People amputated above the knee need a mechanical knee joint that won't give way under them on stairs, slopes and rough ground, yet swings freely when they walk, slowly or briskly. It must work without charging. A public health service buys the knees by tender for its limb centres, so one model must suit many wearers. Fitters set it up on the wearer with hand keys: how readily it becomes secure, and its swing in each direction. It must come straight by itself after each step and stay bent when the wearer sits.

It meets rain, sweat and dust, but is not for bathing. It is a mid-priced product, at 1,000 a year.

The socket above takes a standard four-sided male pyramid, 16 mm across its top and 11.5 mm high, on a spherical dome. A standard 30 mm tube goes in below, on the same axis.

The maker is an orthopaedic components firm with its own machining and assembly, and suppliers for castings, forgings, composites, mouldings, sheet parts, springs, gears, heat treatment and finishing.

| Need | Target |
|---|---|
| Wearer | up to 100 kg |
| Standing load (ISO 10328) | 1,330 N on the leg's axis, 50 mm to the side |
| Toe load (ISO 10328) | 1,200 N, 59 mm ahead of the axis, 35 mm to the side |
| Life at these loads | 3 million cycles |
| Resistance to bending in a stumble, under 1,000 N | at least 70 N m |
| Weight at which it becomes secure | adjustable, below 300 N |
| Bend | at least 130° |
| Mass | at most 680 g |
| Height overall | at most 220 mm |
| Width; depth when straight | at most 65 mm; 95 mm |
| Knee centre below the dome's base | at most 30 mm |

# The design

**1. What the loads ask**

- Standing: 1,330 N × 50 mm = 66.5 N m sideways, on every step.
- Stumble: 70 N m under 1,000 N means that the load passes 70 mm behind the knee axis.
- Push-off: the toe load lies well ahead of the knee and presses it straight. A stop must carry it, and the knee must then be free to bend.

**2. How the knee stays secure**

Alignment alone is too weak. With the knee axis 13 mm behind the leg's axis, 1,000 N gives 13 N m of straightening, against the 70 N m needed. A four-bar linkage improves the alignment, but can't hold a load 70 mm behind the joint once it is bent. A manual lock holds, but gives a stiff-legged walk.

I choose a single axis with a friction brake that body weight closes. The head, which carries the pyramid, rocks on a brake pin in a block, and the block turns on the knee axis. From the leg's axis, the knee lies 13 mm behind and the pin 16.5 mm ahead. A standing load falls between them, so it straightens the knee and closes the brake. The toe load falls 42.5 mm ahead of the pin and opens it.

**3. A brake small enough to sit under the dome**

The pyramid's foot presses 12.5 mm behind the pin. Standing gives 1,330 × 16.5 / 12.5 = 1.8 kN there, and a stumble 1,000 × 99.5 / 12.5 = 8 kN.

Two plain shoes at a friction of 0.15 would need a drum radius of 70,000 / (2 × 0.15 × 8,000) = 29 mm. That doesn't fit within 30 mm of the dome's base with a head above it. A slit ring that friction wraps tighter in bending works on a drum of 17.96 mm. It floats on the drum, pinched between the foot and the block's chin, and unwraps in straightening, so a braked knee can still extend.

- The ring is 420 stainless at 42 HRC, with a bonded phosphor bronze lining that runs dry. I estimate over 150 N m under 1,000 N at a friction of 0.15 to 0.35, still to be tested.
- The foot slides on the ring's jaw as it tips, and its drag would hold the jaw open. A 0.4 mm PTFE-faced phenolic pad lies between them, and the foot's crown is polished.
- A coil spring in the ring's mouth sets the weight at which the brake bites. Its screw is reached from the front with the knee bent.

**4. Bearings that take the sideways moment**

The block turns on two dry PTFE-lined bushes, 18 × 20 × 10 mm, centred 25.6 mm apart. The heavier side carries 66.5 N m / 25.6 mm + 665 N = 3.3 kN, or 18 MPa over 18 × 10 mm. Acetal dust covers act as thrust washers.

The drum fits between the frame's cheeks. A splined shaft keys it to both, and retaining compound fills the 0.02 mm of play so that the braked knee doesn't rattle. 
The brake pin rocks in two bushes of the same dry kind, 10 × 12 × 6 mm, centred 32.2 mm apart. Greased bronze would foul the lining close by, and a fouled lining holds less than 70 N m. At push-off the heavier side carries 600 N + 42 N m / 32.2 mm = 1.9 kN upright and half of the play screw's 3.3 kN lengthwise: together 2.5 kN, or 42 MPa over 10 × 6 mm. Without grease, bearing steel would rust, so the pin is hollow 420 stainless at 50 HRC. Two 0.5 mm phenolic washers, bonded to the block, keep the head in place sideways, as the bushes' thin edges can't.

**5. Push-off and the two ends of travel**

The toe load's moment about the pin, 1,200 × 42.5 = 51 N m, goes from the foot into a play screw 15.3 mm above the pin: 3.3 kN. This screw also takes up lining wear.

About the knee the same load gives 1,200 × 72 = 86 N m, or 2.9 kN on a stop 29.5 mm ahead. Rubber alone would let the knee sink past straight. Two TPU buffers therefore stand 0.3 mm proud of a phenolic saddle: they soften the landing, and the saddle bears the load at about 21 MPa. A shim under it sets the straight position, 0.2° for each 0.1 mm.

At 145° the head's ears lie in a groove in the frame, just after the rod's eye meets a cushion.

**6. Swing at more than one walking speed**

Constant friction suits one speed only. An oil damper adapts, but oil that its rod carries out could reach the dry brake close by. I use air, in a cylinder of 28 mm bore and 35 mm stroke between the frame's cheeks. Two drilled passages join its chambers. Each has a needle and a ball check valve, facing opposite ways, so bending and straightening are set separately.

I allow for 18 bar: 616 mm² × 1.8 MPa = 1.1 kN on the rod.

A spring under the piston pushes with about 38 N when the knee is straight. On a lever of 24.8 mm that is 0.9 N m toward straight. The rod passes its dead centre near 100°, and only beyond that does the spring keep a seated knee bent. At 90° it still pushes toward straight with about 69 N × 6.4 mm = 0.4 N m, which the weight of shin and foot must overcome.

There is no motor, cable or hose. The wearer's thigh drives the knee.

**7. Structure and mass**

Frame, head and block are 7075-T6 aluminium. The frame's cheeks are 3.7 mm thick beside the cylinder, or 2.1 mm under the side panels there, and its front wall has a 28 × 34 mm window behind the guard. The pyramid is 420 stainless at 36 HRC. Its 21 mm shank is pressed up from below against a foot, so the socket's screws can't pull it out. The foot fits between the head's cheeks and squares the pyramid to the knee.

**Making, at 1,000 a year**

- Frame, head, block and cylinder body: milled from solid and anodised. Forging or casting dies would be spread over too few knees.
- Ring, pyramid and brake pin: machined, hardened, then ground where they fit.
- Drum and shaft: turned from tempered bar; the drum's spline is broached, the shaft's hobbed. The drum is then induction hardened and ground.
- Other pins, bronze bushes, piston, rod, cap, needles and valve seats: turned.
- Saddle: milled. Shim, lock plates, side washers and small pads: laser cut.
- Side panels and felt wiper: die cut.
- Guard, buffers and cushion: moulded TPU. The guard's double curves justify a mould.
- Bought: knee and brake pin bushes, O-rings, balls, plugs, standard screws, threaded insert and play screw. Springs are coiled to drawing.

**Assembly and service**

1. Fit the check valves, seats, plugs and needles to the cylinder body. Build rod, cap and piston, drop in the spring, close the cylinder and test for leaks.
2. Press the knee bushes into the block and bond the side washers to it. Line the ring, add its spring and screw, and slide it into the block from behind.
3. Press pyramid and bushes into the head. Pin the block in, fit the play screw, then slide in the drum and set its spline to a gauge.
4. Fit the trunnion bushes, stop, cushion and panels to the frame.
5. Lower the head in, push the shaft through with compound, and tighten and lock its screws.
6. Fit the guard, whose screw goes in from inside the frame, so this comes before the cylinder.
7. Mount the cylinder on its two pins and fit the clamp screw. Set play, sensitivity and valves.

For service the cylinder comes out after two set screws, one of them reached through the empty tube clamp.

**Check against the brief**

The model that follows doesn't yet have the changes to jaw, foot and head named below the table, nor the rustproof brake spring and play screw named in it; all of these must be in before any knee is released.

| Target | Verdict |
|---|---|
| 100 kg wearer, both ISO loads, 3 million cycles | missed; the head's root has an estimated 4% in hand against fatigue, which is too little |
| 70 N m in a stumble | missed with a fouled lining, estimate 46 to 62 N m; over 150 N m with a clean one, to be tested |
| Secure below 300 N | to be tested; estimate 140 to 240 N over the knee axis, as set |
| Bend 130° | met, 145° |
| Mass 680 g | missed; estimate 740 g |
| Height 220 mm | met, 198 mm |
| Width 65 mm | met, 55 mm over the guard |
| Depth 95 mm | met, 84 mm |
| Knee centre within 30 mm | met, 26 mm |
| Pyramid and 30 mm tube | met: 16 mm across, 11.5 mm high; 30 mm bore on the same axis |
| Set with hand keys | met, four screws |
| Swings freely, slowly or briskly | not shown; the air's damping at both paces has to be worked out, then tried in walking |
| Straightens itself, stays bent when seated | to be tested on wearers; if it creeps straight at 90°, the trunnion or rod pin must move to bring the dead centre earlier |
| Rain, sweat, dust | missed; the brake spring, bare spring steel in the model, and the play screw, only blackened, would rust and must become stainless or coated; then to be tested |
| Mid price at 1,000 a year | not costed |

Weak spots, and what must change:

- **Fouled lining.** At a friction of 0.12 I expect only 46 to 62 N m, below the target. The lining must never be oiled; a felt wiper shuts the ring's slit against grit. The jaw must take the foot's load closer to the brake pin, so that the ring holds 70 N m at the lowest friction that water, sweat or dust leaves on test; this shorter lever has to be worked out, and needs a head that can tip further.
- **Jaw pad.** In a stumble I expect about 250 MPa on it, against about 260 allowed while it slides. The play screw takes up its wear. The foot must press through a rocker with a flat face instead of its crown: over the whole pad, 6.6 × 14 mm, 8 kN is 87 MPa on average. The higher force of the shorter lever still has to be checked on it.
- **Head.** The rear root of its cheeks has the thinnest fatigue margin, an estimated 240 MPa at push-off against about 250. The cyclic test decides, but 4% is too little for the scatter of fatigue: the root must first be thickened, by an amount still to be worked out, and this adds mass.
- **Mass.** The 60 g excess stays until that test shows where metal can go. Question to the buyer: may the knee weigh 740 g, plus what the head gains?

design.py (build123d, millimetres) builds the pieces and their assembly, and ends with product, the parts list, where each made piece names the folder of its shop programs. Its other words: bodies: what moves as one, the first standing still; joins: how the copies of a body hold; joints: a tree, each at 0 in the pose drawn; after: joints that move first; holds_by: the pair that keeps a setting, or hand, or load; stops: copies that meet at the end of a range; loops: pins that close a linkage; followers: pushed along until they touch; springs: their two ends; order: each copy with the way it comes from, and how far; show: about six seconds of the product at work; stands: false if it is held, hung or bolted down; mounted: what a wall, door or bench holds; bends: pressed aside as the other moves; part_of: the larger machine; limbs: a latch, tab or flap that bends as part of its piece; carries: the load of its use; yearly: how many are made in a year; spec: the ratings, loads, sizes and flows of such a product. Part 1 of 2:

FILE: design.py
import functools
import math

from build123d import *


# Single-axis prosthetic knee with a weight-operated brake and an air cylinder. It faces +x, and all pivots run along y.
# Outlines are lists of circles (x, z, r) for belt(). Head and brake block are measured from the knee axis, the cylinder from its trunnion.

# Axes
HEIGHT = 198
KNEE = (-13, 154)
TRUNNION = (1, 44)
PIVOT = (29.5, 4.5)
ROD_PIN = (-27, 1.5)
FLEXION = 145
NOSE_R = 12.3  # the head round the brake pivot
BRAKE_TRAVEL = 1  # until the lining meets the drum; under load it wraps round the drum, to 3 in a stumble, and the head is free to 4
PRESS, GUIDE_PRESS, SEAT_PRESS = 0.03, 0.04, 0.02  # interference of bushes and pyramid, rod guide and valve seats
SLIP, PUSH = 0.06, 0.01  # off the shaft: in bushes, which close by 0.02 when pressed in, and in a push fit
BOND = 0.05  # play of a bonded pin
LEAD = 0.3  # lead-in chamfer

# Frame
FRAME_HALF, FRAME_EDGE_R = 24, 2.5  # all widths along y
LOBE_R, CRADLE_R = 14, NOSE_R + 1.2
BRIDGE_TOP = KNEE[1] + PIVOT[1] - CRADLE_R
FRAME_OUTLINE = [(-19, 15, 0), (45, 15, 0), (45, BRIDGE_TOP, 0), (KNEE[0] + PIVOT[0], KNEE[1] + PIVOT[1], -CRADLE_R), (*KNEE, LOBE_R), (-42, 119.5, -29), (-16.5, 91.5, 8), (-59, 47, -40)]
FRAME_ROWS = [  # z, front, rear, half width, x of the widest line, fullness ahead of it and behind it
    (21, 17.8, -17.8, 17.8, 0, 0.55, 0.55),
    (27, 18.6, -18.6, 18.7, 0, 0.55, 0.55),
    (33, 20.1, -20.4, 22, -2.5, 0.56, 0.7),
    (39, 21.6, -24, 24.5, -5, 0.58, 0.9),
    (48, 23, -31, 24.6, -5, 0.59, 0.95),
    (78, 26, -42, 24.6, -2.5, 0.56, 0.95),
    (110, 29, -46, 24.6, 0.5, 0.58, 0.95),
    (126, 27.5, -46, 24.6, 1, 0.63, 0.95),
    (143, 23, -46, 24.6, 1, 0.7, 0.95),
    (172, 16, -46, 24.6, 1, 0.72, 0.95),
]
COLLAR_D, HAUNCH_R = 37, 2  # the haunch is where the cheeks' rear edges turn in to the collar
TUBE_D, TUBE_DEPTH = 30, 34  # standard 30 mm shin tube
SEAT_D, FLOOR_Z = 26, 36
LUG_X, LUG_R, LUG_TOP, LUG_EDGE_R = -19.3, 6.5, (0, 31), 2
LUG_NOSE = (-30, 6)  # where the lug's flanks aim
SLIT_W, SLIT_TOP = 2.5, 26
CLAMP_D, CLAMP_LENGTH, CLAMP_CLEAR, CLAMP_SPOT_D, CLAMP_SEAT_Y = 5, 16, 5.5, 9, 6
FORK_HALF, FORK_FLOOR_X, FORK_FROM, FORK_R, CHANNEL_R = 18, 14, 112, 4.2, 6.5
FORK_LEAD, FORK_LEAD_ANGLE = 1, 30  # lead-in on top of the lobes
TROUGH_HALF, TROUGH_DEPTH, TROUGH_X, TROUGH_LEAN, TROUGH_TOP = 20.3, 18, 0.5, 4.5, 130
SUMP_HALF, SUMP_DEPTH, SUMP_TOP = 17.5, 17.7, 49  # the trough's narrower foot, where the cheeks hold the trunnion bushes
WINDOW_W, WINDOW_Z = 28, (79, 113)  # behind the guard
BOSS_D, BOSS_FOOT_D, BOSS_H = 15, 24, 4.5
POCKET_DEPTH, POCKET_R, PANEL_T, PANEL_GAP = 1.6, 1.7, 1, 0.15
POCKETS = {
    "upper": [(-8.9, 106.3, POCKET_R), (3.5, 113.6, POCKET_R), (4.9, 128, POCKET_R), (-12.2, 139.5, POCKET_R), (-42, 119.5, -33.6)],
    "middle": [(-17, 94.3, POCKET_R), (-0.9, 84.2, POCKET_R), (2.1, 105.3, POCKET_R)],
    "lower": [(-17.3, 86.2, POCKET_R), (-11.1, 43.3, 3), (*TRUNNION, -8.6), (-4.5, 53.5, POCKET_R), (-1.3, 76.8, POCKET_R)],
}

# Stops
LEDGE_Z, STOP_FROM_X, STOP_LENGTH, STOP_PLAY = 143.3, 14.8, 35, 0.2  # a hard saddle covers the top of the bridge and bears the push-off
SHIM_T = 0.3  # chosen from 0.1 to 0.5 to set the straight position; 0.1 is 0.2 degrees
STOP_SCREW_X, STOP_SCREW_LENGTH, STOP_SCREW_Z = 18.8, 8, 146
BUFFER_X, BUFFER_Y, BUFFER_SIZE, BUFFER_GIVE = 18.2, 8.2, (7.6, 4), 0.3  # two buffers stand proud in windows of the saddle, which limits their squeeze
EAR_SEAT_HALF, EAR_SEAT_END_R = FORK_HALF - 0.02, 4  # fully bent, both ears lie in a groove of their own radius behind the bridge
CUSHION_W, CUSHION_LENGTH, CUSHION_T, CUSHION_GIVE, CUSHION_Z = 8.5, 14, 2.2, 0.3, 136.3  # the rod's eye meets it a degree before the ears seat

# Knee shaft
SPLINE_MODULE, SPLINE_TEETH, SPLINE_ANGLE, SPLINE_PLAY = 0.5, 26, 25, 0.02  # involute spline, a push fit that retaining compound fills
SPLINE_SHAFT, SPLINE_HOLE, SPLINE_LEAD = (11.75, 13.8), (12.2, 14), 1.2  # inner and outer diameters, and the drum's lead-in
SHAFT_LENGTH, SHAFT_BORE, SHAFT_THREAD, SHAFT_TAPPED = 44.2, 5, 6, 13
KNEE_BUSH = (18, 20, 10)  # bore, outside and length of the ISO 3547 wrapped bushes on which the knee turns
DRUM_D, DRUM_HALF = KNEE_BUSH[0] - 0.04, FORK_HALF - 0.04  # brake drum in the middle, a journal at each end; the shaft screws draw the cheeks onto it
FLANGE_D, FLANGE_T, SCREW_AF, SCREW_LENGTH, SCREW_NECK = 15, 1, 10, 11, (4.4, 2)  # shaft screws, tightened to 4 N m
LOCK_T, LOCK_SUNK, LOCK_ARM, LOCK_ANGLE, LOCK_TAIL_R, LOCK_PLAY = 2, 0.8, 12.5, -38, 4.5, 0.2
LOCK_SCREW, LOCK_PITCH, LOCK_SCREW_LENGTH, LOCK_CLEAR = 2.5, 0.45, 6, 2.9
SIDE_PLAY = 0.05
COVER_D, COVER_T, COVER_PLAY = 30, 1, 0.1  # the covers are the thrust washers that locate the block sideways

# Guard
GUARD_WALL, GUARD_EDGE_R, GUARD_DRAFT = 2.9, 1.5, 0.6
GUARD_OUTLINE = [(23.5, 55.5, 0), (45, 33, 0), (45, 145.2, 0), (19.5, 167, -21.5), (-13, 153.3, 9.2), (-35, 87, -56)]
GUARD_ROWS = [  # z, front, half width, x of the widest line, fullness
    (44, 28.7, 8, 21, 0.6),
    (60, 31, 11.8, 19, 0.6),
    (76, 33.4, 16.6, 16, 0.6),
    (92, 35.5, 21.4, 11.5, 0.59),
    (108, 36.6, 25.6, 7, 0.57),
    (122, 34.2, 27, 6, 0.58),
    (134, 30, 27, 6, 0.62),
    (146, 25.6, 27, 6, 0.68),
    (166, 20, 27, 6, 0.7),
]
GUARD_GATE_Z = 51.4  # a small land at the tip, where the mould's gate is trimmed
BADGE_Z, BADGE_SIZE, BADGE_DEPTH = 101, (14, 20), 0.4
GUARD_SCREW_AT, GUARD_PEG_AT = (28.4, 119), (25.4, 72)  # where the guard's two bosses meet the frame
PEG_BOSS_D, PEG_D, PEG_BARB, PEG_TIP = 4.4, 3.2, 4.1, 2.6
GUARD_BOSS_D, GUARD_SCREW, GUARD_SCREW_LENGTH, GUARD_CLEAR, INSERT_D, INSERT_LENGTH, INSERT_SUNK, INSERT_HOLE = 8, 3, 8, 3.4, 4, 4, 0.3, 5.3

# Head
DOME_X, DOME_BASE, DOME_TOP, DOME_R, DOME_FLAT_D, DOME_BASE_D = -KNEE[0], 26, 32.5, 22.5, 25, 37.4
DOME_SKIRT, DOME_FOOT, DOME_BLEND = (19.8, 23), 20.1, 3.5  # radius and height at which the dome has rounded into the head's side; where it ends; the fillet at its foot
HEAD_TOP, HEAD_EDGE_R, EAR_R = 25, 2.5, 6.5
HEAD_OUTLINE = [(*PIVOT, NOSE_R), (28.5, HEAD_TOP - 8, 8), (-9.2, HEAD_TOP - 10.5, 10.5), (-30.2, 12.2, -4), (*ROD_PIN, EAR_R), (-21.7, -0.5, 3), (-1.5, 1.5, -17)]
HEAD_STATIONS = (-37, -22, -7, 8, 21, 29.5, 37, 44)
HEAD_ROWS = {  # z: half width at each station
    -11: (16.5, 16.8, 17.3, 18.8, 20, 19.9, 18.2, 13.5),
    4: (16.5, 16.8, 17.4, 19.6, 21.4, 21.5, 20, 15.3),
    17: (16.5, 16.8, 17.4, 19.7, 20.7, 19.9, 17.7, 12.8),
    29: (16, 16.3, 17, 19.4, 18.8, 16.4, 13, 7.5),
}
BLOCK_HALF = 12.5
CHEEK_GAP, CEILING, SLOT_R = 26.1, 21.8, 4
EAR_GAP, EAR_SLOT_TO = 18, -15.5
HORN_ROOM_X, HORN_ROOM_W, HORN_CEILING, HORN_ROOM_R = 21.5, 12, 24.7, 3  # a groove in the ceiling for the block's horn; beside it the full roof ties the cheeks to the dome
CAP_D, CAP_FLOOR, CAP_T, CAP_CROWN, GLUE_GAP = 13.6, 19.4, 1.5, 0.5, 0.06
PIVOT_D, PIVOT_BUSH_D, PIVOT_BUSH_LENGTH = 10, 12, 6  # the brake pin is fast in the block and rocks in a dry ISO 3547 wrapped bush in each cheek
SIDE_WASHER = (10.4, 18, 0.5)  # bore, outside and thickness of the washers on the block's flanks, which locate the head sideways
PIVOT_BORE = 6  # the brake pin is hollow
ROD_PIN_D, ROD_PIN_LENGTH = 5, 33
SET_D, SET_LENGTH, FLAT_DEPTH, FLAT_W = 4, 6, 0.5, 4
PIVOT_SET_ANGLE, EAR_SET_Y, EAR_SET_ANGLE = 45, -12.5, 110
SET_SPOT_D, SET_SPOT_FLOOR = 4.2, 11.5  # a spot face in the block's sloping nose, from the brake pivot, on which the tap drill starts square

# Pyramid: the standard four-sided male adapter for four M8 set screws, which draw it up against its foot while the socket's cup bears on the dome
PYRAMID_H, PYRAMID_TOP, PYRAMID_NECK, NECK_Z, NECK_R = HEIGHT - KNEE[1] - DOME_TOP, 16, 12.8, 3.5, 3
PYRAMID_TURNED = [(10, 0), (9, 1), (8.7, 3), (10.2, 9.5), (10.2, 10.5), (9.2, PYRAMID_H)]  # r, z
SHANK_D, SHANK_LENGTH, SHANK_LEAD, SHANK_ROOT_R = 21, DOME_TOP - CEILING, 1, 0.6  # plain, and pressed up into the dome from below
HOLLOW_X, HOLLOW_W, HOLLOW_LENGTH, HOLLOW_DEPTH = 10, 7, 14, 12  # a slot lightens the shank, and leaves the crown whole
FOOT_LENGTH, FOOT_W, FOOT_T, FOOT_R = 23, CHEEK_GAP - SLIP, 3.2, 5  # the foot stops it, and squares it between the cheeks
ANVIL_X, ANVIL_R, ANVIL_PROUD, THRUST_R, THRUST_X = 18.2, 25, 0.4, 30, 24.4  # the foot is crowned: below, where it is polished and slides on the jaw's pad, and in front for the play screw
ANVIL_Z = CEILING - FOOT_T - ANVIL_PROUD

# Brake block: a rigid fork that turns on the two knee bushes and carries the head's pin
BLOCK_NOSE_R, BLOCK_EYE_R = NOSE_R - 0.4, 15
BLOCK_STEP, BLOCK_STEP_R = [(0, 0, -BLOCK_EYE_R), (3, -27, 4), (46, -27, 4), (46, 27, 4), (-11, 25.5, 4)], 2
CHIN_R, CHIN_CORNER, CHIN_ROOT = 28.1, (11.4, -14.1, 10), (28.7, -9.5, -2.1)  # the chin carries the ring's heel, and swings clear of the bridge
HORN_X, HORN_TOP, HORN_R, HORN_ROOT_R, HORN_EDGE_R = 26, 24.2, 7.3, 2.1, 1.5  # the horn carries the play screw, and with it the push-off moment
CREST_W, CREST_R = HORN_ROOM_W - 1, 3  # only the horn's rounded crest stands above the head's ceiling
WAIST_Z = 16.5  # the block's top beside the ring's jaw
BLOCK_OUTLINE = [(0, 0, BLOCK_EYE_R), CHIN_CORNER, (0, 0, CHIN_R), CHIN_ROOT, (*PIVOT, BLOCK_NOSE_R), (29, HORN_TOP - HORN_R, HORN_R), (HORN_X + HORN_EDGE_R, HORN_TOP - HORN_EDGE_R, HORN_EDGE_R),
                 (HORN_X - HORN_ROOT_R, WAIST_Z + HORN_ROOT_R, -HORN_ROOT_R)]
RING_ROOM_W, RING_ROOM_R, RING_ROOM_FILLET = 15.6, 4.1, 2
CHIN_TOP, RING_ROOM_X = -11.8, 22.7
WEB_TOP, WEB_X = -14.2, (-2, 12.5)  # behind the chin a web under the ring ties the eyes together against the leg's sideways moment
PAD_W, PAD_LENGTH, PAD_T, PAD_R, KEY_WAY = 6, 11.4, 1.5, 1.5, 3.1  # the key of the sensitivity screw passes through chin and pad
PLAY_Z, PLAY_D, PLAY_LENGTH, PLAY_PITCH = 19.8, 6, 10, 0.75

# Brake ring: a slit steel ring that floats on the drum, pinched between the pyramid's foot and the block's chin
RING_HALF, RING_R, RING_SLIT, LINER_D, BRAKE_PLAY = 7.5, 12.8, 3.2, 20, 0.08
JAW_X = 17  # jaw, heel and spring stand in one line; on this lever the dry lining, at a friction of 0.15 to 0.35, doesn't slip
JAW_PAD_X, JAW_PAD_SIZE, JAW_PAD_T = 16.5, (6.6, 14), 0.4  # a dry bearing, so that the pyramid's sliding foot doesn't drag the jaw open
JAW_TOP, JAW_UNDER, JAW_TIP, JAW_EDGE_R, JAW_CORNER = ANVIL_Z - JAW_PAD_T, 12.3, 21.8, 0.5, 3
HEEL_TOP, HEEL_Z, HEEL_TIP, HEEL_R = -3.4, CHIN_TOP + PAD_T, 21, 50  # the heel is crowned, and rocks on the pad
MOUTH_X, MOUTH_R = 11.4, 1.6  # the room for the spring
RING_OUTLINE = [(0, 0, RING_R), (12.6, -22.15, -12), (JAW_X, HEEL_Z + HEEL_R, HEEL_R), (HEEL_TIP, HEEL_Z + 0.15, 0), (HEEL_TIP - JAW_EDGE_R, HEEL_TOP - JAW_EDGE_R, JAW_EDGE_R),
                (MOUTH_X + MOUTH_R, HEEL_TOP + MOUTH_R, -MOUTH_R), (MOUTH_X, RING_SLIT, 0), (MOUTH_X + MOUTH_R / 3, JAW_UNDER - MOUTH_R, -MOUTH_R),
                (JAW_TIP - JAW_EDGE_R, JAW_UNDER + JAW_EDGE_R, JAW_EDGE_R), (JAW_TIP - 2, JAW_TOP - 2, 2), (13, JAW_TOP - 14, 14)]
WIPER = (2.2, 3.5)  # dry felt shuts the slit against grit
BRAKE_SPRING = dict(wire=2.1, outer=10.5, active_coils=2.5, free_length=14.5, fitted_length=13.3)  # its screw sets the brake to bite at 140 to 240 N over the knee axis
SEAT_DISC, SEAT_SPIGOT, SEAT_SOCKET = (10.2, 1), (5.9, 6), 4
ADJUSTER_D, ADJUSTER_PITCH, ADJUSTER_LENGTH, ADJUSTER_KEY, ADJUSTER_SOCKET = 5, 0.5, 6.5, 2.5, 2.5  # threaded in the heel
ADJUSTER_TRAVEL, PILOT_D = (-1, 0.7), 3.2  # its pilot centres the spring's seat

# Air cylinder
BARREL_D, BODY_BOTTOM, BODY_TOP, BODY_EDGE_R = 34, 5, 67, 1
RIB_X, RIB_HALF, RIB_R, RIB_BLEND = -27, 10, 5.5, 8.5
EYE_R, EYE_HALF, TRUNNION_D = 6, 13.9, 6
PLINTH_W, PLINTH_R, PLINTH_Z = 25, 6.8, 3  # under the spring's well
EYE_SET_D, EYE_SET_LENGTH, EYE_SET_ANGLE = 3, 4, 250  # reached through the tube clamp
BUSH_D, BUSH_FLANGE, BUSH_RECESS, BUSH_SPOT = 9, (11.6, 1.2), (8, 0.6), (12.5, 1.5)
BUSH_RELIEF = 6.5  # inboard of the cheek the bush only spaces the eye, so the pin can't rock it
BORE_D, BORE_FLOOR, WELL_D, WELL_FLOOR = 28, 10.2, 22.8, 4.2
RELIEF_Z, BORE_LEAD_ANGLE = 54.5, 18  # the upper ports open in the relieved bore above this, and a cone leads the seal in below them
COIL_SEAT = (21.8, 1.6)  # centres each end of the extension spring, so that its coils stay clear of well and cup
LID_THREAD, LID_PITCH, LID_SPIGOT, LID_TAPPED, LID_CORE_DEPTH, LID_NECK, LID_GLAND = 30, 1, 7.4, 8.6, BODY_TOP - RELIEF_Z, (28.6, 2.6), (31, 2.2)
LID_RIM, LID_H, LID_FLAT_D, SPANNER_R, SPANNER_HOLE = 3.2, 6, 14, 11.5, (2.5, 2)  # the holes for a pin spanner
LID_ROOM_D, LID_ROOF = 26, -0.3  # the piston's crown enters it, and ends 2.4 short of the roof
GUIDE_D, GUIDE_LENGTH, ROD_GLAND, ROD_WAY = 11, 3.8, (9.6, 1.9), 7.4
ROD_D, ROD_THREAD, ROD_PITCH, ROD_THREAD_LENGTH, ROD_NECK, ROD_LENGTH = 7, 5, 0.8, 7.5, (3.8, 1.4), 54.5
BALL_END_D, BALL_END_W, EYE_BUSH_D = 12.6, 9, 7
PISTON_D, PISTON_H, PISTON_CROWN, PISTON_CUP, CUP_D = 27.6, 18.6, (25, 10), 17.4, 22.6
PISTON_BOSS_D, PISTON_TAPPED, PISTON_DRILLED = 10, 8.7, 10  # the rod's hole is blind, so no air passes its thread
PISTON_SHOULDER = (13.6, 2.5)  # stiffens the crown round the boss
RING_GROOVE, SEAL_GROOVE = (25, 5.5, 7.5), (24.5, 1.9, 4.6)  # root diameter, from, to; the seal never reaches a port
GUIDE_RING_CUT = 1
O_RINGS = {"Piston seal": (24, 2), "Cap seal": (28, 1.5), "Rod seal": (7, 1.5), "Needle seal": (3.5, 1)}  # bore and cord
VALVE_X, VALVE_Y = -21, 4.5
NEEDLE_THREAD, NEEDLE_PITCH, NEEDLE_PROUD, NEEDLE_HEAD, NEEDLE_KEY, NEEDLE_SOCKET = 6, 0.5, 0.8, 4.5, 2.5, 2.2
NEEDLE_TAPPED, NEEDLE_CORE_DEPTH, NEEDLE_BORE, NEEDLE_SEAT_Z, NEEDLE_LIFT = 4.8, 5.7, 5, 53.5, 0.75
NEEDLE_LEAD = 0.2  # eases the needle's O-ring into its bore
NEEDLE_LAND, NEEDLE_GROOVE, NEEDLE_STEM, NEEDLE_TIP, NEEDLE_ANGLE = (4.9, 10.8), (3.5, 8.2, 9.6), 2.2, 1.9, 3
AIR_D, AIR_PORTS, PLUG_LENGTH = 2, (11.6, 55.8), 3
CHECK_BORE, CHECK_SEAT_Z, CHECK_SEAT_H, CHECK_ROOM_D, CHECK_ROOM, BALL_D, BALL_LIFT = 4.4, 35, 3, 3.8, 7, 3, 1
CHECK_WAY, CHECK_WAY_TO, CHECK_LEAD = 5, 31.5, 0.2  # the seat passes freely until its own bore; an M2.5 tap draws it out again
BLANK_D, BLANK_LENGTH = 6, 5  # set screws that close the valve bores


def polar(length, degrees):
    return length * math.cos(math.radians(degrees)), length * math.sin(math.radians(degrees))


# Sizes that follow from those above
CRANK = math.hypot(*ROD_PIN)
BENT_PIN = [k + c for k, c in zip(KNEE, polar(CRANK, math.degrees(math.atan2(ROD_PIN[1], ROD_PIN[0])) + FLEXION))]
CUSHION_FLOOR = BENT_PIN[0] + BALL_END_D / 2 - CUSHION_GIVE + CUSHION_T
STOP_Z = LEDGE_Z + SHIM_T
SADDLE_AXIS = (KNEE[0] + PIVOT[0], KNEE[1] + PIVOT[1] - STOP_Z - BUFFER_GIVE)
STRUT = [k + p - t for k, p, t in zip(KNEE, ROD_PIN, TRUNNION)]
STRUT_LENGTH, STRUT_TILT = math.hypot(*STRUT), math.degrees(math.atan2(*STRUT))
PISTON_Z = STRUT_LENGTH - ROD_LENGTH - PISTON_H
GUARD_SUNK = (2.24 * GUARD_SCREW - GUARD_CLEAR) / 2
LOCK_TAIL = polar(LOCK_ARM, LOCK_ANGLE)
LOCK_FLOOR = FRAME_HALF - LOCK_SUNK
FLANGE_FLOOR = LOCK_FLOOR - FLANGE_T
BUSH_FLOOR = FRAME_HALF - BUSH_SPOT[1]
BUSH_LENGTH = BUSH_FLOOR - EYE_HALF - 2 * SIDE_PLAY
TRUNNION_LENGTH = 2 * (BUSH_FLOOR + BUSH_FLANGE[1])
BUSH_IDLE = SUMP_HALF - EYE_HALF - 2 * SIDE_PLAY
PIVOT_LENGTH = 2 * CAP_FLOOR - 0.4
PIVOT_SEAT = PIVOT_D - SLIP + PUSH
PIVOT_BUSH_FROM = CHEEK_GAP / 2 + SIDE_PLAY  # just inside the cheek, clear of the side washer
SLOT_FROM = DOME_X - FOOT_LENGTH / 2 - SLIP / 2
BLOCK_EYE_HALF = FORK_HALF - COVER_PLAY - COVER_T
SPRING_FOOT = JAW_UNDER - BRAKE_SPRING["fitted_length"]
ADJUSTER_TOP = SPRING_FOOT - SEAT_DISC[1] - SIDE_PLAY
PILOT_LENGTH = SEAT_SOCKET + SIDE_PLAY
BORE_LEAD = (LID_THREAD - LID_PITCH - BORE_D) / 2 / math.tan(math.radians(BORE_LEAD_ANGLE))
NEEDLE_SHUT = BODY_TOP + NEEDLE_PROUD - NEEDLE_LIFT - NEEDLE_SEAT_Z  # from the needle's top to where its cone is as wide as the seat
NEEDLE_CONE = [NEEDLE_SHUT + (AIR_D - d) / 2 / math.tan(math.radians(NEEDLE_ANGLE)) for d in (NEEDLE_STEM, NEEDLE_TIP)]
NEEDLE_TURN = 360 * NEEDLE_LIFT / NEEDLE_PITCH
BALL_RISE = math.sqrt(BALL_D ** 2 - AIR_D ** 2) / 2
VALVE_SPRING = dict(wire=0.2, outer=3, active_coils=12, free_length=5.6)
BALL_CAP = math.sqrt(BALL_D ** 2 - (VALVE_SPRING["outer"] - 2 * VALVE_SPRING["wire"]) ** 2) / 2
VALVE_SPRING["fitted_length"] = CHECK_ROOM - BALL_RISE - BALL_CAP
EXTENSION_SPRING = dict(wire=1.6, outer=21.4, active_coils=9.5, free_length=100.9, fitted_length=PISTON_Z + PISTON_CUP - WELL_FLOOR)  # 38 N with the knee straight

SIDES = (-1, 1)
UP = (Align.CENTER, Align.CENTER, Align.MIN)
CUT = Mode.SUBTRACT


def belt(circles, grow=0):
    """A face whose outline runs anticlockwise round circles (u, v, r) as a belt would; r < 0 is a hollow, r = 0 a corner."""
    circles, runs, edges = [(u, v, r + grow) for u, v, r in circles], [], []
    for (u0, v0, r0), (u1, v1, r1) in zip(circles, circles[1:] + circles[:1]):
        out = math.atan2(v1 - v0, u1 - u0) - math.acos((r0 - r1) / math.hypot(u1 - u0, v1 - v0))
        normal = Vector(math.cos(out), math.sin(out))
        runs.append((Vector(u0, v0) + normal * r0, Vector(u1, v1) + normal * r1))
    for (a, b), (c, _), (_, _, r) in zip(runs, runs[1:] + runs[:1], circles[1:] + circles[:1]):
        edges.append(Edge.make_line(a, b))
        if r:
            edges.append(Edge.make_tangent_arc(b, b - a, c))
    return Face(Wire(edges))


def faired(rows, count):
    """Rows at even steps, on curves that pass through the given ones and never overshoot them."""
    rates = [[(v - u) / (b[0] - a[0]) for u, v in zip(a, b)] for a, b in zip(rows, rows[1:])]
    slopes = [rates[0], *([2 * p * q / (p + q) if p * q > 0 else 0 for p, q in zip(a, b)] for a, b in zip(rates, rates[1:])), rates[-1]]
    for i in range(count):
        z = rows[0][0] + (rows[-1][0] - rows[0][0]) * i / (count - 1)
        k = max(j for j in range(len(rows) - 1) if rows[j][0] <= z)
        h = rows[k + 1][0] - rows[k][0]
        t = (z - rows[k][0]) / h
        yield [(1 + 2 * t) * (1 - t) ** 2 * a + t * (1 - t) ** 2 * h * p + t * t * (3 - 2 * t) * b + t * t * (t - 1) * h * q
               for a, b, p, q in zip(rows[k], rows[k + 1], slopes[k], slopes[k + 1])]


def bow(z, tip, half, mid, fullness, slope=0):
    """Half of a level section, from its widest line round the tip; a fullness of 0.55 is an ellipse, 1 nearly square."""
    reach = (tip - mid) * fullness
    return [Edge.make_bezier((mid, s * half, z), (mid + reach, s * (half - reach * slope), z), (tip, s * half * fullness, z), (tip, 0, z)) for s in SIDES]


@functools.cache
def frame_body():
    return Solid.make_loft([Wire(bow(z, front, half, mid, ahead) + bow(z, rear, half, mid, behind)) for z, front, rear, half, mid, ahead, behind in faired(FRAME_ROWS, 38)])


@functools.cache
def guard_body(wall=0):
    """The guard's outer form, or the form that lies a wall's thickness inside it; both run out to the rear."""
    def section(z, front, half, mid, fullness):
        half, slope = half - wall, math.tan(math.radians(GUARD_DRAFT))
        rear = half + (mid + 40) * slope
        back = [(mid, half, z), (-40, rear, z), (-40, -rear, z), (mid, -half, z)]
        return Wire(bow(z, front - wall, half, mid, fullness, slope) + [Edge.make_line(a, b) for a, b in zip(back, back[1:])])
    return Solid.make_loft([section(*row) for row in faired(GUARD_ROWS, 20)])


def head_body():
    def section(z, halves):
        flanks = [Edge.make_spline([Vector(x, s * y, z) for x, y in zip(HEAD_STATIONS, halves)], parameters=list(HEAD_STATIONS)) for s in SIDES]
        return Wire(flanks + [Edge.make_line(flanks[0] @ t, flanks[1] @ t) for t in (0, 1)])
    return Solid.make_loft([section(*row) for row in HEAD_ROWS.items()])


def side(y):
    """The side view's plane at y: its sketches are in (x, z), and it extrudes toward -y."""
    return Plane.XZ.offset(-y)


def across(point, y, way=1):
    """A place on a pivot at (x, z), whose z points along y, or against it."""
    return Location((point[0], y, point[1]), (-90 * way, 0, 0))


def radial(point, y, degrees, r=0):
    """A place r from a pivot, whose z points away from it at that angle in the side view."""
    dx, dz = polar(r, degrees)
    return Location((point[0] + dx, y, point[1] + dz), (0, 90 - degrees, 0))


def forward(x, y, z):
    """A place whose z points to the front."""
    return Location((x, y, z), (0, 90, 0))


def barrel(d, start, end, mode=Mode.ADD, at=Location()):
    """A round boss or bore from start to end along the z of a place."""
    with Locations(at * Pos(0, 0, min(start, end))):
        Cylinder(d / 2, abs(end - start), align=UP, mode=mode)


def mouth(d, z, way, size=LEAD, at=Location()):
    """The chamfer of a bore that opens at z, upward (way 1) or downward."""
    with Locations(at * Pos(0, 0, z - way * size) * Rot(90 - 90 * way, 0, 0)):
        Cone(d / 2, d / 2 + size, size, align=UP, mode=CUT)


def rims(builder, *circles):
    """The round edges (d, z) about the z axis."""
    return [e for e in builder.edges().filter_by(GeomType.CIRCLE) for d, z in circles if abs(2 * e.radius - d) < 1e-4 and (e.arc_center - Vector(0, 0, z)).length < 1e-4]


def hexagon(af, z=0):
    return Pos(0, 0, z) * Face(Wire.make_polygon([polar(af / math.sqrt(3), 60 * k) for k in range(6)]))


def spline_flanks(inner, outer, play=0):
    """The spline's flanks, anticlockwise, each as three points of its involute."""
    pitch, angle = SPLINE_MODULE * SPLINE_TEETH / 2, math.radians(SPLINE_ANGLE)

    def half(r):
        at = math.acos(min(1, pitch * math.cos(angle) / r))
        return math.degrees((math.pi * SPLINE_MODULE / 2 + play) / (2 * pitch) + math.tan(angle) - angle - math.tan(at) + at)
    radii = [inner / 2, (inner + outer) / 4, outer / 2]
    return [[polar(r, 360 * k / SPLINE_TEETH + s * half(r)) for r in radii[::-s]] for k in range(SPLINE_TEETH) for s in SIDES]


def splined(inner, outer, play=0):
    flanks = spline_flanks(inner, outer, play)
    lands = [Edge.make_tangent_arc(a[2], (-a[2][1], a[2][0]), b[0]) for a, b in zip(flanks, flanks[1:] + flanks[:1])]
    return Face(Wire([Edge.make_three_point_arc(*flank) for flank in flanks] + lands))


def lock_outline(grow=0, at=(0, 0)):
    return belt([(*at, FLANGE_D / 2), (at[0] + LOCK_TAIL[0], at[1] + LOCK_TAIL[1], LOCK_TAIL_R)], grow)


def trough_front(z):
    return TROUGH_X + TROUGH_DEPTH + (z - FLOOR_Z) * math.tan(math.radians(TROUGH_LEAN))


def guard_seat_x(z):
    """Where the countersink for the guard's screw or peg is as wide as the screw's head, just under the trough's floor."""
    return trough_front(z) + 0.1


def frame_blank():
    """The frame's outer form, with the collar, its lug and the trunnion bosses."""
    with BuildPart() as blank:
        extrude(side(0) * belt(FRAME_OUTLINE), FRAME_HALF, both=True)
        fillet([e for f in blank.faces().filter_by(Plane.XZ) for e in f.edges()], FRAME_EDGE_R)
        add(frame_body(), mode=Mode.INTERSECT)
        fillet([e for e in blank.edges().filter_by(GeomType.BSPLINE) if e.center().X < -SEAT_D / 2 - 1 and SLIT_TOP < e.center().Z < TRUNNION[1] and abs(e.center().Y) > 1], HAUNCH_R)
        barrel(COLLAR_D, 0, FLOOR_Z - 4)
        with BuildPart() as lug:
            extrude(side(0) * belt([(LUG_X, LUG_R, LUG_R), (0, 0, 0), (*LUG_TOP, 0)]), COLLAR_D, both=True)
            extrude(belt([(0, 0, COLLAR_D / 2 - 0.1), (*LUG_NOSE, 0), (LUG_NOSE[0], -LUG_NOSE[1], 0)]), FLOOR_Z, mode=Mode.INTERSECT)
            fillet([e for e in lug.edges() if abs(e.position_at(0.5).Y) > LUG_NOSE[1] and e.position_at(0.5).Z > 0.1 and e.position_at(0.5).X < LUG_X / 2], LUG_EDGE_R)
        with Locations(*[across(TRUNNION, s * (FRAME_HALF - BOSS_H), s) for s in SIDES]):
            Cone(BOSS_FOOT_D / 2, BOSS_D / 2, BOSS_H, align=UP)
    return blank.part


def trough(half, depth, bottom, top):
    lean = math.radians(TROUGH_LEAN)
    x = trough_front(bottom) - TROUGH_DEPTH
    with BuildPart() as room:
        with BuildSketch(Plane.XY.offset(bottom)):
            with BuildLine():
                add(bow(0, x + depth, half, x, 0.55))
                Polyline((x, half), (-60, half), (-60, -half), (x, -half))
            make_face()
        extrude(amount=(top - bottom) / math.cos(lean), dir=(math.sin(lean), 0, math.cos(lean)))
        fillet([e for f in room.faces().filter_by(Plane.XY) for e in f.edges() if e.center().X > -45], CHANNEL_R)
    return room.part


def frame_channel():
    """The room between the cheeks: a leaning trough for the cylinder, narrower at its foot, and above it the fork for the head."""
    with BuildPart() as fork:
        with Locations((FORK_FLOOR_X, 0, FORK_FROM)):
            Box(60, 2 * FORK_HALF, 80, align=(Align.MAX, Align.CENTER, Align.MIN))
        fillet(fork.edges().filter_by(Axis.Z).group_by(Axis.X)[-1], FORK_R)
    return trough(SUMP_HALF, SUMP_DEPTH, FLOOR_Z, SUMP_TOP + 3 * CHANNEL_R), trough(TROUGH_HALF, TROUGH_DEPTH, SUMP_TOP, TROUGH_TOP), fork.part


def ear_seat():
    """The groove in which both ears lie when the knee is fully bent."""
    with BuildPart() as seat:
        barrel(2 * EAR_R, -EAR_SEAT_HALF, EAR_SEAT_HALF, at=across(BENT_PIN, 0))
        fillet(seat.edges().filter_by(GeomType.CIRCLE), EAR_SEAT_END_R)
    return seat.part


def make_frame():
    with BuildPart() as frame:
        add(frame_blank())
        for room in frame_channel():
            add(room, mode=CUT)
        with BuildSketch(Plane.YZ.offset(KNEE[0])):
            with Locations((0, KNEE[1] + LOBE_R)):
                Trapezoid(2 * (FORK_HALF + FORK_LEAD), 3 * FORK_LEAD, 90 - FORK_LEAD_ANGLE, rotation=180, align=(Align.CENTER, Align.MIN))
        extrude(amount=LOBE_R, both=True, mode=CUT)
        # Tube clamp
        barrel(TUBE_D, 0, TUBE_DEPTH, CUT)
        barrel(SEAT_D, TUBE_DEPTH, FLOOR_Z + CHANNEL_R, CUT)
        mouth(TUBE_D, 0, -1, 2 * LEAD)
        with BuildSketch(Plane.YZ.offset(-SEAT_D / 2)):
            SlotCenterToCenter(2 * SLIT_TOP, SLIT_W, rotation=90)
        extrude(amount=-COLLAR_D, mode=CUT)
        clamp = across((LUG_X, LUG_R), 0)
        barrel(CLAMP_D, -COLLAR_D, 0, CUT, clamp)
        barrel(CLAMP_CLEAR, 0, CLAMP_SEAT_Y, CUT, clamp)
        barrel(CLAMP_SPOT_D, CLAMP_SEAT_Y, COLLAR_D, CUT, clamp)
        # Cheeks: panel pockets, trunnion seats, the splined shaft hole and the lock plates' pockets
        for s in SIDES:
            for outline in POCKETS.values():
                extrude(side(s * FRAME_HALF) * belt(outline), POCKET_DEPTH, both=True, mode=CUT)
            extrude(side(s * FRAME_HALF) * lock_outline(LOCK_PLAY, KNEE), LOCK_SUNK, both=True, mode=CUT)
            barrel(FLANGE_D + 2 * LOCK_PLAY, FLANGE_FLOOR, FRAME_HALF, CUT, across(KNEE, 0, s))
            barrel(BUSH_SPOT[0], BUSH_FLOOR, FRAME_HALF, CUT, across(TRUNNION, 0, s))
            mouth(BUSH_D, BUSH_FLOOR, 1, at=across(TRUNNION, 0, s))
            mouth(SPLINE_HOLE[0], FLANGE_FLOOR, 1, at=across(KNEE, 0, s))
        barrel(BUSH_D, -FRAME_HALF, FRAME_HALF, CUT, across(TRUNNION, 0))
        barrel(LOCK_SCREW, -FRAME_HALF, FRAME_HALF, CUT, across([k + t for k, t in zip(KNEE, LOCK_TAIL)], 0))
        extrude(across(KNEE, 0) * splined(*SPLINE_HOLE, SPLINE_PLAY), FRAME_HALF, both=True, mode=CUT)
        # Front wall: window, the guard's two holes and the seats of both stops
        with BuildSketch(Plane.YZ):
            with Locations((0, sum(WINDOW_Z) / 2)):
                RectangleRounded(WINDOW_W, WINDOW_Z[1] - WINDOW_Z[0], CHANNEL_R)
        extrude(amount=COLLAR_D, mode=CUT)
        for _, z in (GUARD_SCREW_AT, GUARD_PEG_AT):
            seat = forward(guard_seat_x(z), 0, z)
            barrel(GUARD_CLEAR, 0, GUARD_SCREW_LENGTH, CUT, seat)
            mouth(GUARD_CLEAR, -1, -1, GUARD_SUNK + 1, seat)
        with BuildSketch(Plane.YZ.offset(CUSHION_FLOOR)):
            with Locations((0, CUSHION_Z)):
                SlotOverall(CUSHION_LENGTH, CUSHION_W)
        extrude(amount=-EAR_R, mode=CUT)
        add(ear_seat(), mode=CUT)
        with Locations((STOP_SCREW_X, 0, LEDGE_Z)):
            Box(20, STOP_LENGTH + STOP_PLAY, 10, align=UP, mode=CUT)
        barrel(LOCK_SCREW, STOP_SCREW_Z - STOP_SCREW_LENGTH - 0.7, LEDGE_Z, CUT, Pos(STOP_SCREW_X, 0))
        barrel(LOCK_SCREW - LOCK_PITCH, STOP_SCREW_Z - STOP_SCREW_LENGTH - 2, LEDGE_Z, CUT, Pos(STOP_SCREW_X, 0))
    return frame.part


def guard_badge():
    """The shallow recess for the maker's label."""
    with BuildPart() as badge:
        with BuildSketch(Plane.YZ.offset(25)):
            with Locations((0, BADGE_Z)):
                RectangleRounded(*BADGE_SIZE, 2)
        extrude(amount=20)
        add(guard_body(BADGE_DEPTH), mode=CUT)
    return badge.part


def guard_room():
    """All that lies inside the guard: the frame's room and the lock plates' recesses, less the two bosses and the barbed peg."""
    with BuildPart() as room:
        add(guard_body(GUARD_WALL))
        extrude(side(0) * lock_outline(LOCK_PLAY, KNEE), LOCK_FLOOR + LOCK_T + LOCK_PLAY, both=True)
        for (x, z), d in ((GUARD_SCREW_AT, GUARD_BOSS_D), (GUARD_PEG_AT, PEG_BOSS_D)):
            with Locations(forward(x, 0, z)):
                Cone(d / 2, d / 2 + 0.3, 10, align=UP, mode=CUT)
        barrel(INSERT_D, 0, INSERT_HOLE, at=AT_GUARD_SCREW)
        x, z = GUARD_PEG_AT
        tip = guard_seat_x(z)
        neck, barb = (tip + GUARD_SUNK - (d - GUARD_CLEAR) / 2 for d in (PEG_D, PEG_BARB))
        with BuildSketch(Plane.XY.offset(z)):
            Polygon((x, 0), (x, PEG_D / 2 + 0.05), (neck, PEG_D / 2), (barb, PEG_BARB / 2), (tip, PEG_TIP / 2), (tip, 0), align=None)
        revolve(axis=Axis((0, 0, z), (1, 0, 0)), mode=CUT)
    return room.part


def guard_blank():
    """The guard before it is hollowed: its form inside its side outline, with a rounded rim and the label's recess."""
    with BuildPart() as blank:
        extrude(side(0) * belt(GUARD_OUTLINE), 30, both=True)
        add(guard_body(), mode=Mode.INTERSECT)
        fillet([e for f in blank.faces() if f.geom_type != GeomType.BSPLINE for e in f.edges() if e.geom_type == GeomType.BSPLINE], GUARD_EDGE_R)
        add(guard_badge(), mode=CUT)
        split(bisect_by=Plane.XY.offset(GUARD_GATE_Z))
    return blank.part


def make_guard():
    with BuildPart() as guard:
        add(guard_blank())
        add(guard_room(), mode=CUT)
    return guard.part


def panel_outline(name):
    x, z, _ = POCKETS[name][0]
    return belt([(u - x, v - z, r) for u, v, r in POCKETS[name]], -PANEL_GAP)


def make_upper_panel():
    with BuildPart() as panel:
        extrude(panel_outline("upper"), PANEL_T)
    return panel.part


def make_middle_panel():
    with BuildPart() as panel:
        extrude(panel_outline("middle"), PANEL_T)
    return panel.part


def make_lower_panel():
    with BuildPart() as panel:
        extrude(panel_outline("lower"), PANEL_T)
    return panel.part


def stop_outline():
    """The top of the bridge: its front follows the frame."""
    _, front, _, half, mid, ahead, _ = min(FRAME_ROWS, key=lambda row: abs(row[0] - LEDGE_Z))
    with BuildSketch() as outline:
        with BuildLine():
            add(bow(0, front - STOP_PLAY, half, mid, ahead))
            Line((mid, half), (mid, -half))
        make_face()
        with Locations((STOP_FROM_X, 0)):
            Rectangle(10, STOP_LENGTH, align=(Align.MIN, Align.CENTER), mode=Mode.INTERSECT)
    return outline.face()


def buffer_outline(grow=0):
    length, width = BUFFER_SIZE
    return belt([(0, s * (length - width) / 2, width / 2) for s in SIDES], grow)


def make_extension_stop():
    """A saddle under the block's nose, which lands on it once the buffers have given. It stands on z = 0."""
    nose = across(SADDLE_AXIS, 0)
    with BuildPart() as stop:
        extrude(stop_outline(), 10, dir=(0, 0, 1))
        barrel(2 * BLOCK_NOSE_R, -STOP_LENGTH, STOP_LENGTH, CUT, nose)
        for s in SIDES:
            barrel(2 * NOSE_R, s * (BLOCK_HALF + SIDE_PLAY), s * STOP_LENGTH, CUT, nose)
            extrude(Pos(BUFFER_X, s * BUFFER_Y) * buffer_outline(STOP_PLAY), 10, mode=CUT)
        with Locations((STOP_SCREW_X, 0, STOP_SCREW_Z - STOP_Z + STOP_PLAY)):
            CounterSinkHole(LOCK_CLEAR / 2, 2.24 * LOCK_SCREW / 2 + STOP_PLAY, counter_sink_angle=90)
    return stop.part


def make_stop_shim():
    with BuildPart() as shim:
        extrude(stop_outline(), SHIM_T, dir=(0, 0, 1))
        barrel(LOCK_CLEAR, 0, SHIM_T, CUT, Pos(STOP_SCREW_X, 0))
    return shim.part


def make_extension_buffer():
    """It stands on z = 0, and its top follows the block's nose."""
    with BuildPart() as buffer:
        extrude(buffer_outline(), 6)
        barrel(2 * BLOCK_NOSE_R, -STOP_LENGTH, STOP_LENGTH, CUT, across((SADDLE_AXIS[0] - BUFFER_X, SADDLE_AXIS[1] + BUFFER_GIVE), 0))
    return buffer.part


def make_flexion_cushion():
    """Its back lies on z = 0."""
    with BuildPart() as cushion:
        with BuildSketch():
            SlotOverall(CUSHION_LENGTH, CUSHION_W, rotation=90)
        extrude(amount=CUSHION_T)
    return cushion.part


def make_knee_shaft():
    with BuildPart() as shaft:
        extrude(splined(*SPLINE_SHAFT), SHAFT_LENGTH / 2, both=True)
        with BuildPart(mode=Mode.INTERSECT) as ends:
            Cylinder(SPLINE_SHAFT[1] / 2 + LEAD, SHAFT_LENGTH)
            chamfer(ends.edges().filter_by(GeomType.CIRCLE), 3 * LEAD)
        barrel(SHAFT_BORE, -SHAFT_LENGTH / 2, SHAFT_LENGTH / 2, CUT)
        for s in SIDES:
            barrel(SHAFT_THREAD, s * SHAFT_LENGTH / 2, s * (SHAFT_LENGTH / 2 - SHAFT_TAPPED), CUT)
    return shaft.part


def make_brake_drum():
    with BuildPart() as drum:
        Cylinder(DRUM_D / 2, 2 * DRUM_HALF)
        chamfer(drum.edges().filter_by(GeomType.CIRCLE), LEAD)
        extrude(splined(*SPLINE_HOLE, SPLINE_PLAY), DRUM_HALF, both=True, mode=CUT)
        for s in SIDES:
            mouth(SPLINE_HOLE[0], s * DRUM_HALF, s, SPLINE_LEAD)
    return drum.part


def make_shaft_screw():
    with BuildPart() as screw:
        barrel(FLANGE_D, 0, FLANGE_T)
        barrel(SCREW_NECK[0], 0, -SCREW_NECK[1])
        barrel(SHAFT_THREAD, -SCREW_NECK[1], -SCREW_LENGTH)
        chamfer(rims(screw, (SHAFT_THREAD, -SCREW_LENGTH)), 0.7)
        extrude(hexagon(SCREW_AF, FLANGE_T), LOCK_T)
    return screw.part


def lock_teeth():
    """Twelve points that take the screw's hexagon every 30 degrees."""
    flat = SCREW_AF / 2 + LOCK_PLAY
    return [polar(flat / math.cos(math.radians(15 if k % 2 else 30)), 15 * k) for k in range(24)]


def make_lock_plate():
    with BuildPart() as plate:
        with BuildSketch():
            add(belt([(0, 0, FLANGE_D / 2), (LOCK_ARM, 0, LOCK_TAIL_R)]))
            Polygon(*lock_teeth(), align=None, mode=CUT)
        extrude(amount=LOCK_T)
        with Locations((LOCK_ARM, 0, LOCK_T)):
            CounterSinkHole(LOCK_CLEAR / 2, 2.24 * LOCK_SCREW / 2, counter_sink_angle=90)
    return plate.part


def make_dust_cover():
    with BuildPart() as cover:
        barrel(COVER_D, 0, COVER_T)
        barrel(KNEE_BUSH[1] + COVER_PLAY, 0, COVER_T, CUT)
        chamfer(rims(cover, (COVER_D, COVER_T)), 2 * LEAD)
    return cover.part


def make_felt_wiper():
    with BuildPart() as wiper:
        with BuildSketch():
            RectangleRounded(WIPER[0], 2 * RING_HALF, 0.5)
        extrude(amount=WIPER[1])
    return wiper.part


def head_blank():
    """The head's outer form, with its dome."""
    with BuildPart() as blank:
        extrude(side(0) * belt(HEAD_OUTLINE), 25, both=True)
        add(head_body(), mode=Mode.INTERSECT)
        fillet([e for f in blank.faces().filter_by(GeomType.BSPLINE) for e in f.edges()], HEAD_EDGE_R)
        with BuildSketch(Plane.XZ):
            with BuildLine():
                crown = RadiusArc((DOME_X + DOME_FLAT_D / 2, DOME_TOP), (DOME_X + DOME_BASE_D / 2, DOME_BASE), DOME_R)
                skirt = TangentArc(crown @ 1, (DOME_X + DOME_SKIRT[0], DOME_SKIRT[1]), tangent=crown % 1)
                Polyline(skirt @ 1, (DOME_X + DOME_SKIRT[0], DOME_FOOT), (DOME_X, DOME_FOOT), (DOME_X, DOME_TOP), crown @ 0)
            make_face()
        revolve(axis=Axis((DOME_X, 0, 0), (0, 0, 1)))
        skirt = max(blank.faces().filter_by(GeomType.TORUS), key=lambda f: f.bounding_box().size.Y)
        fillet([e for e in skirt.edges() if e.bounding_box().max.Z < HEAD_TOP + 0.01], DOME_BLEND)
    return blank.part


def head_room(start, width):
    """A room between the cheeks, seen from below: it begins at x = start and is open to the front."""
    return belt([(start + SLOT_R, s * (width / 2 - SLOT_R), SLOT_R) for s in (1, -1)] + [(52, s * width / 2, 0) for s in SIDES])

def make_head():
    with BuildPart() as head:
        add(head_blank())
        # Room for the brake block and its horn, and the slot between the ears
        extrude(Pos(0, 0, CEILING) * head_room(SLOT_FROM, CHEEK_GAP), -40, mode=CUT)
        with BuildPart(mode=CUT) as groove:
            extrude(Pos(0, 0, HORN_CEILING) * head_room(HORN_ROOM_X, HORN_ROOM_W), -2 * HORN_ROOM_R)
            fillet(groove.faces().sort_by(Axis.Z)[-1].edges().sort_by(Axis.X)[:-1], HORN_ROOM_R)
        with BuildSketch():
            with Locations((EAR_SLOT_TO - 20, 0)):
                RectangleRounded(40, EAR_GAP, CHANNEL_R)
        extrude(amount=DOME_TOP, both=True, mode=CUT)
        # Seats of the pivot bushes and their caps; the rod pin and its set screw
        barrel(PIVOT_BUSH_D, -25, 25, CUT, across(PIVOT, 0))
        for s in SIDES:
            barrel(CAP_D, CAP_FLOOR, 25, CUT, across(PIVOT, 0, s))
            mouth(PIVOT_BUSH_D, CAP_FLOOR, 1, at=across(PIVOT, 0, s))
        barrel(ROD_PIN_D, -25, 25, CUT, across(ROD_PIN, 0))
        barrel(SET_D, 0, EAR_R + 2, CUT, radial(ROD_PIN, EAR_SET_Y, EAR_SET_ANGLE))
        # Seat of the pyramid, with a chamfer that clears its root
        barrel(SHANK_D, CEILING, DOME_TOP, CUT, Pos(DOME_X, 0))
        mouth(SHANK_D, CEILING, -1, SHANK_ROOT_R, Pos(DOME_X, 0))
    return head.part


def pyramid_flank():
    """What is milled off one side: the circles of a belt round it, in (distance from the axis, z)."""
    return [(PYRAMID_NECK / 2 + NECK_R, NECK_Z, NECK_R), (20, NECK_Z - NECK_R, 0), (20, PYRAMID_H, 0), (PYRAMID_TOP / 2, PYRAMID_H, 0)]


def pyramid_blank(stock=0):
    """The pyramid as it is turned: post, plain shank and a round foot."""
    r, foot, sole = (SHANK_D + PRESS) / 2 + stock, math.hypot(FOOT_LENGTH / 2 - FOOT_R, FOOT_W / 2 - FOOT_R) + FOOT_R + 0.1, ANVIL_Z - DOME_TOP
    with BuildPart() as blank:
        with BuildSketch(Plane.XZ):
            Polygon((0, sole), (foot, sole), (foot, -SHANK_LENGTH), (r, -SHANK_LENGTH), (r, -SHANK_LEAD - 2 * stock), *PYRAMID_TURNED, (0, PYRAMID_H), align=None)
        revolve()
        fillet(rims(blank, (2 * r, -SHANK_LENGTH)), SHANK_ROOT_R)
    return blank.part


def foot_profile():
    """The foot in the side view, with its two crowns."""
    sole = -SHANK_LENGTH - FOOT_T
    with BuildSketch() as profile:
        with Locations((ANVIL_X - DOME_X, sole - ANVIL_PROUD + ANVIL_R)):
            Circle(ANVIL_R)
        with Locations((0, sole)):
            Rectangle(2 * FOOT_LENGTH, 2 * ANVIL_R, align=(Align.CENTER, Align.MIN))
        with Locations((THRUST_X - DOME_X - THRUST_R, PLAY_Z - DOME_TOP)):
            Circle(THRUST_R, mode=Mode.INTERSECT)
    return profile.sketch


def pyramid_hollow():
    """The slot in the foot, level with the lowest line of its crown."""
    with BuildSketch(Plane.XY.offset(ANVIL_Z - DOME_TOP)) as slot:
        with Locations((HOLLOW_X - DOME_X, 0)):
            SlotOverall(HOLLOW_LENGTH, HOLLOW_W, rotation=90)
    return slot.sketch.face()


def make_pyramid():
    with BuildPart() as pyramid:
        add(pyramid_blank())
        for quarter in range(4):
            extrude(Rot(0, 0, 90 * quarter) * (side(0) * belt(pyramid_flank())), PYRAMID_TOP, both=True, mode=CUT)
        # The round foot is milled down to its outline and its crowns
        with BuildPart(mode=CUT):
            barrel(2 * FOOT_W, -SHANK_LENGTH, -SHANK_LENGTH - 2 * FOOT_T)
            with BuildPart(mode=CUT):
                with BuildSketch():
                    RectangleRounded(FOOT_LENGTH, FOOT_W, FOOT_R)
                extrude(amount=-DOME_TOP)
                extrude(side(0) * foot_profile(), FOOT_W, both=True, mode=Mode.INTERSECT)
        extrude(pyramid_hollow(), HOLLOW_DEPTH, mode=CUT)
    return pyramid.part


def make_cap():
    with BuildPart() as cap:
        r = (CAP_D - GLUE_GAP) / 2
        with BuildSketch(Plane.XZ):
            with BuildLine():
                Polyline((0, CAP_T + CAP_CROWN), (0, 0), (r - LEAD, 0), (r, LEAD), (r, CAP_T))
                TangentArc((0, CAP_T + CAP_CROWN), (r, CAP_T), tangent=(1, 0))
            make_face()
        revolve()
    return cap.part


def flatted(d, slip, length, flat_z, bore=0):
    """A pin with a flat for its set screw."""
    with BuildPart() as pin:
        Cylinder((d - slip) / 2, length)
        chamfer(pin.edges().filter_by(GeomType.CIRCLE), LEAD)
        with Locations((d / 2 - FLAT_DEPTH, 0, flat_z)):
            Box(d, d, FLAT_W, align=(Align.MIN, Align.CENTER, Align.CENTER), mode=CUT)
        if bore:
            Cylinder(bore / 2, length, mode=CUT)
    return pin.part


def make_brake_pin():
    return flatted(PIVOT_D, SLIP, PIVOT_LENGTH, 0, PIVOT_BORE)


def make_rod_pin():
    return flatted(ROD_PIN_D, SLIP, ROD_PIN_LENGTH, EAR_SET_Y)


def make_trunnion_pin():
    return flatted(TRUNNION_D, SLIP, TRUNNION_LENGTH, 0)


def make_side_washer():
    return ring(*SIDE_WASHER)


def make_contact_pad():
    with BuildPart() as pad:
        with BuildSketch():
            RectangleRounded(PAD_W, PAD_LENGTH, PAD_R)
            Circle(KEY_WAY / 2, mode=CUT)
        extrude(amount=PAD_T)
    return pad.part


def make_jaw_pad():
    with BuildPart() as pad:
        with BuildSketch():
            RectangleRounded(*JAW_PAD_SIZE, PAD_R)
        extrude(amount=JAW_PAD_T)
    return pad.part


def ring_room(front):
    """A room between the block's eyes, seen from above: it ends at x = front and is open to the rear."""
    return belt([(front - RING_ROOM_R, s * (RING_ROOM_W / 2 - RING_ROOM_R), RING_ROOM_R) for s in SIDES] + [(-BLOCK_EYE_R - 6, s * RING_ROOM_W / 2, 0) for s in (1, -1)])


def make_brake_block():
    with BuildPart() as block:
        extrude(side(0) * belt(BLOCK_OUTLINE), BLOCK_EYE_HALF, both=True)
        # Ahead of its two eyes it is stepped down to go between the head's cheeks
        for s in SIDES:
            with BuildPart(mode=CUT) as step:
                extrude(side(s * BLOCK_HALF) * belt(BLOCK_STEP), BLOCK_HALF, dir=(0, s, 0))
                fillet(step.faces().sort_by(Axis.Y)[(s - 1) // 2].edges(), BLOCK_STEP_R)
        # The horn has a shoulder on each side of its crest, under the head's roof
        with BuildSketch(Plane.YZ):
            with Locations((0, HORN_TOP)):
                Rectangle(2 * BLOCK_EYE_HALF, 2 * CREST_R)
                RectangleRounded(CREST_W, 4 * CREST_R, CREST_R, align=(Align.CENTER, Align.MAX), mode=CUT)
        extrude(amount=PIVOT[0] + NOSE_R, mode=CUT)
        # Room for the brake ring, whose heel stands on the chin
        for front, floor in ((RING_ROOM_X, CHIN_TOP), (WEB_X[1], WEB_TOP)):
            with BuildPart(mode=CUT) as room:
                extrude(Pos(0, 0, floor) * ring_room(front), 2 * HORN_TOP)
                fillet([e for e in room.faces().sort_by(Axis.Z)[0].edges() if e.center().X > -BLOCK_EYE_R], RING_ROOM_FILLET)
        extrude(ring_room(WEB_X[0]), HORN_TOP, both=True, mode=CUT)
        # Seats of the knee bushes and the brake pin; the key's way, and the threads of two screws
        for centre, d, half in (((0, 0), KNEE_BUSH[1], BLOCK_EYE_HALF), (PIVOT, PIVOT_SEAT, BLOCK_HALF)):
            barrel(d, -half, half, CUT, across(centre, 0))
            for s in SIDES:
                mouth(d, s * half, s, at=across(centre, 0))
        barrel(KEY_WAY, -CHIN_R, CHIN_TOP, CUT, Pos(JAW_X, 0))
        barrel(PLAY_D, RING_ROOM_X, PIVOT[0] + NOSE_R, CUT, forward(0, 0, PLAY_Z))
        for d, floor in ((SET_SPOT_D, SET_SPOT_FLOOR), (SET_D, 0)):
            barrel(d, floor, NOSE_R + SET_D, CUT, radial(PIVOT, 0, PIVOT_SET_ANGLE))
    return block.part


def make_brake_ring():
    with BuildPart() as clamp:
        with BuildSketch(side(0)):
            add(belt(RING_OUTLINE))
            Circle(LINER_D / 2, mode=CUT)
            Rectangle(RING_R, RING_SLIT, align=(Align.MIN, Align.CENTER), mode=CUT)
        extrude(amount=RING_HALF, both=True)
        for s in SIDES:
            mouth(LINER_D, s * RING_HALF, s, at=across((0, 0), 0))
        for s in SIDES:
            with Locations(Pos(JAW_TIP, s * RING_HALF) * Rot(0, 0, 45)):
                Box(JAW_CORNER * math.sqrt(2), JAW_CORNER * math.sqrt(2), 2 * CEILING, mode=CUT)
        barrel(ADJUSTER_D, CHIN_TOP, 0, CUT, Pos(JAW_X, 0))
    return clamp.part


def make_brake_liner():
    with BuildPart() as liner:
        Cylinder((LINER_D - GLUE_GAP) / 2, 2 * RING_HALF)
        Cylinder((DRUM_D + BRAKE_PLAY) / 2, 2 * RING_HALF, mode=CUT)
        chamfer(liner.edges().filter_by(GeomType.CIRCLE), LEAD)
        Box(LINER_D, RING_SLIT, LINER_D, align=(Align.MIN, Align.CENTER, Align.CENTER), mode=CUT)
    return liner.part


def make_spring_seat():
    with BuildPart() as seat:
        barrel(SEAT_DISC[0], 0, -SEAT_DISC[1])
        barrel(SEAT_SPIGOT[0], 0, SEAT_SPIGOT[1])
        chamfer(rims(seat, SEAT_SPIGOT, (SEAT_DISC[0], -SEAT_DISC[1])), LEAD)
        barrel(PILOT_D + 2 * BOND, -SEAT_DISC[1], SEAT_SOCKET - SEAT_DISC[1], CUT)
    return seat.part


def drilled(d, top, bottom):
    """A blind hole along the z axis, with the drill's point."""
    barrel(d, top, bottom, CUT)
    with Locations(Pos(0, 0, bottom) * Rot(180 * (bottom > top), 0, 0)):
        Cone(0, d / 2, d / 2 / math.tan(math.radians(70)), align=(Align.CENTER, Align.CENTER, Align.MAX), mode=CUT)


def key_socket(af, depth):
    """A hexagon socket under z = 0, with its drilled chip room."""
    extrude(hexagon(af), -depth, mode=CUT)
    drilled(af, -depth, -depth - 0.4)


def make_sensitivity_screw():
    with BuildPart() as screw:
        barrel(ADJUSTER_D, 0, -ADJUSTER_LENGTH)
        barrel(PILOT_D, 0, -ADJUSTER_LENGTH - PILOT_LENGTH)
        chamfer(rims(screw, (ADJUSTER_D, 0), (ADJUSTER_D, -ADJUSTER_LENGTH), (PILOT_D, -ADJUSTER_LENGTH - PILOT_LENGTH)), 0.4)
        key_socket(ADJUSTER_KEY, ADJUSTER_SOCKET)
    return screw.part


def coil(wire, outer, fitted_length, **_):
    with BuildPart() as spring:
        barrel(outer, 0, fitted_length)
        barrel(outer - 2 * wire, 0, fitted_length, CUT)
    return spring.part


def make_brake_spring():
    return coil(**BRAKE_SPRING)


def make_extension_spring():
    return coil(**EXTENSION_SPRING)


def make_valve_spring():
    return coil(**VALVE_SPRING)
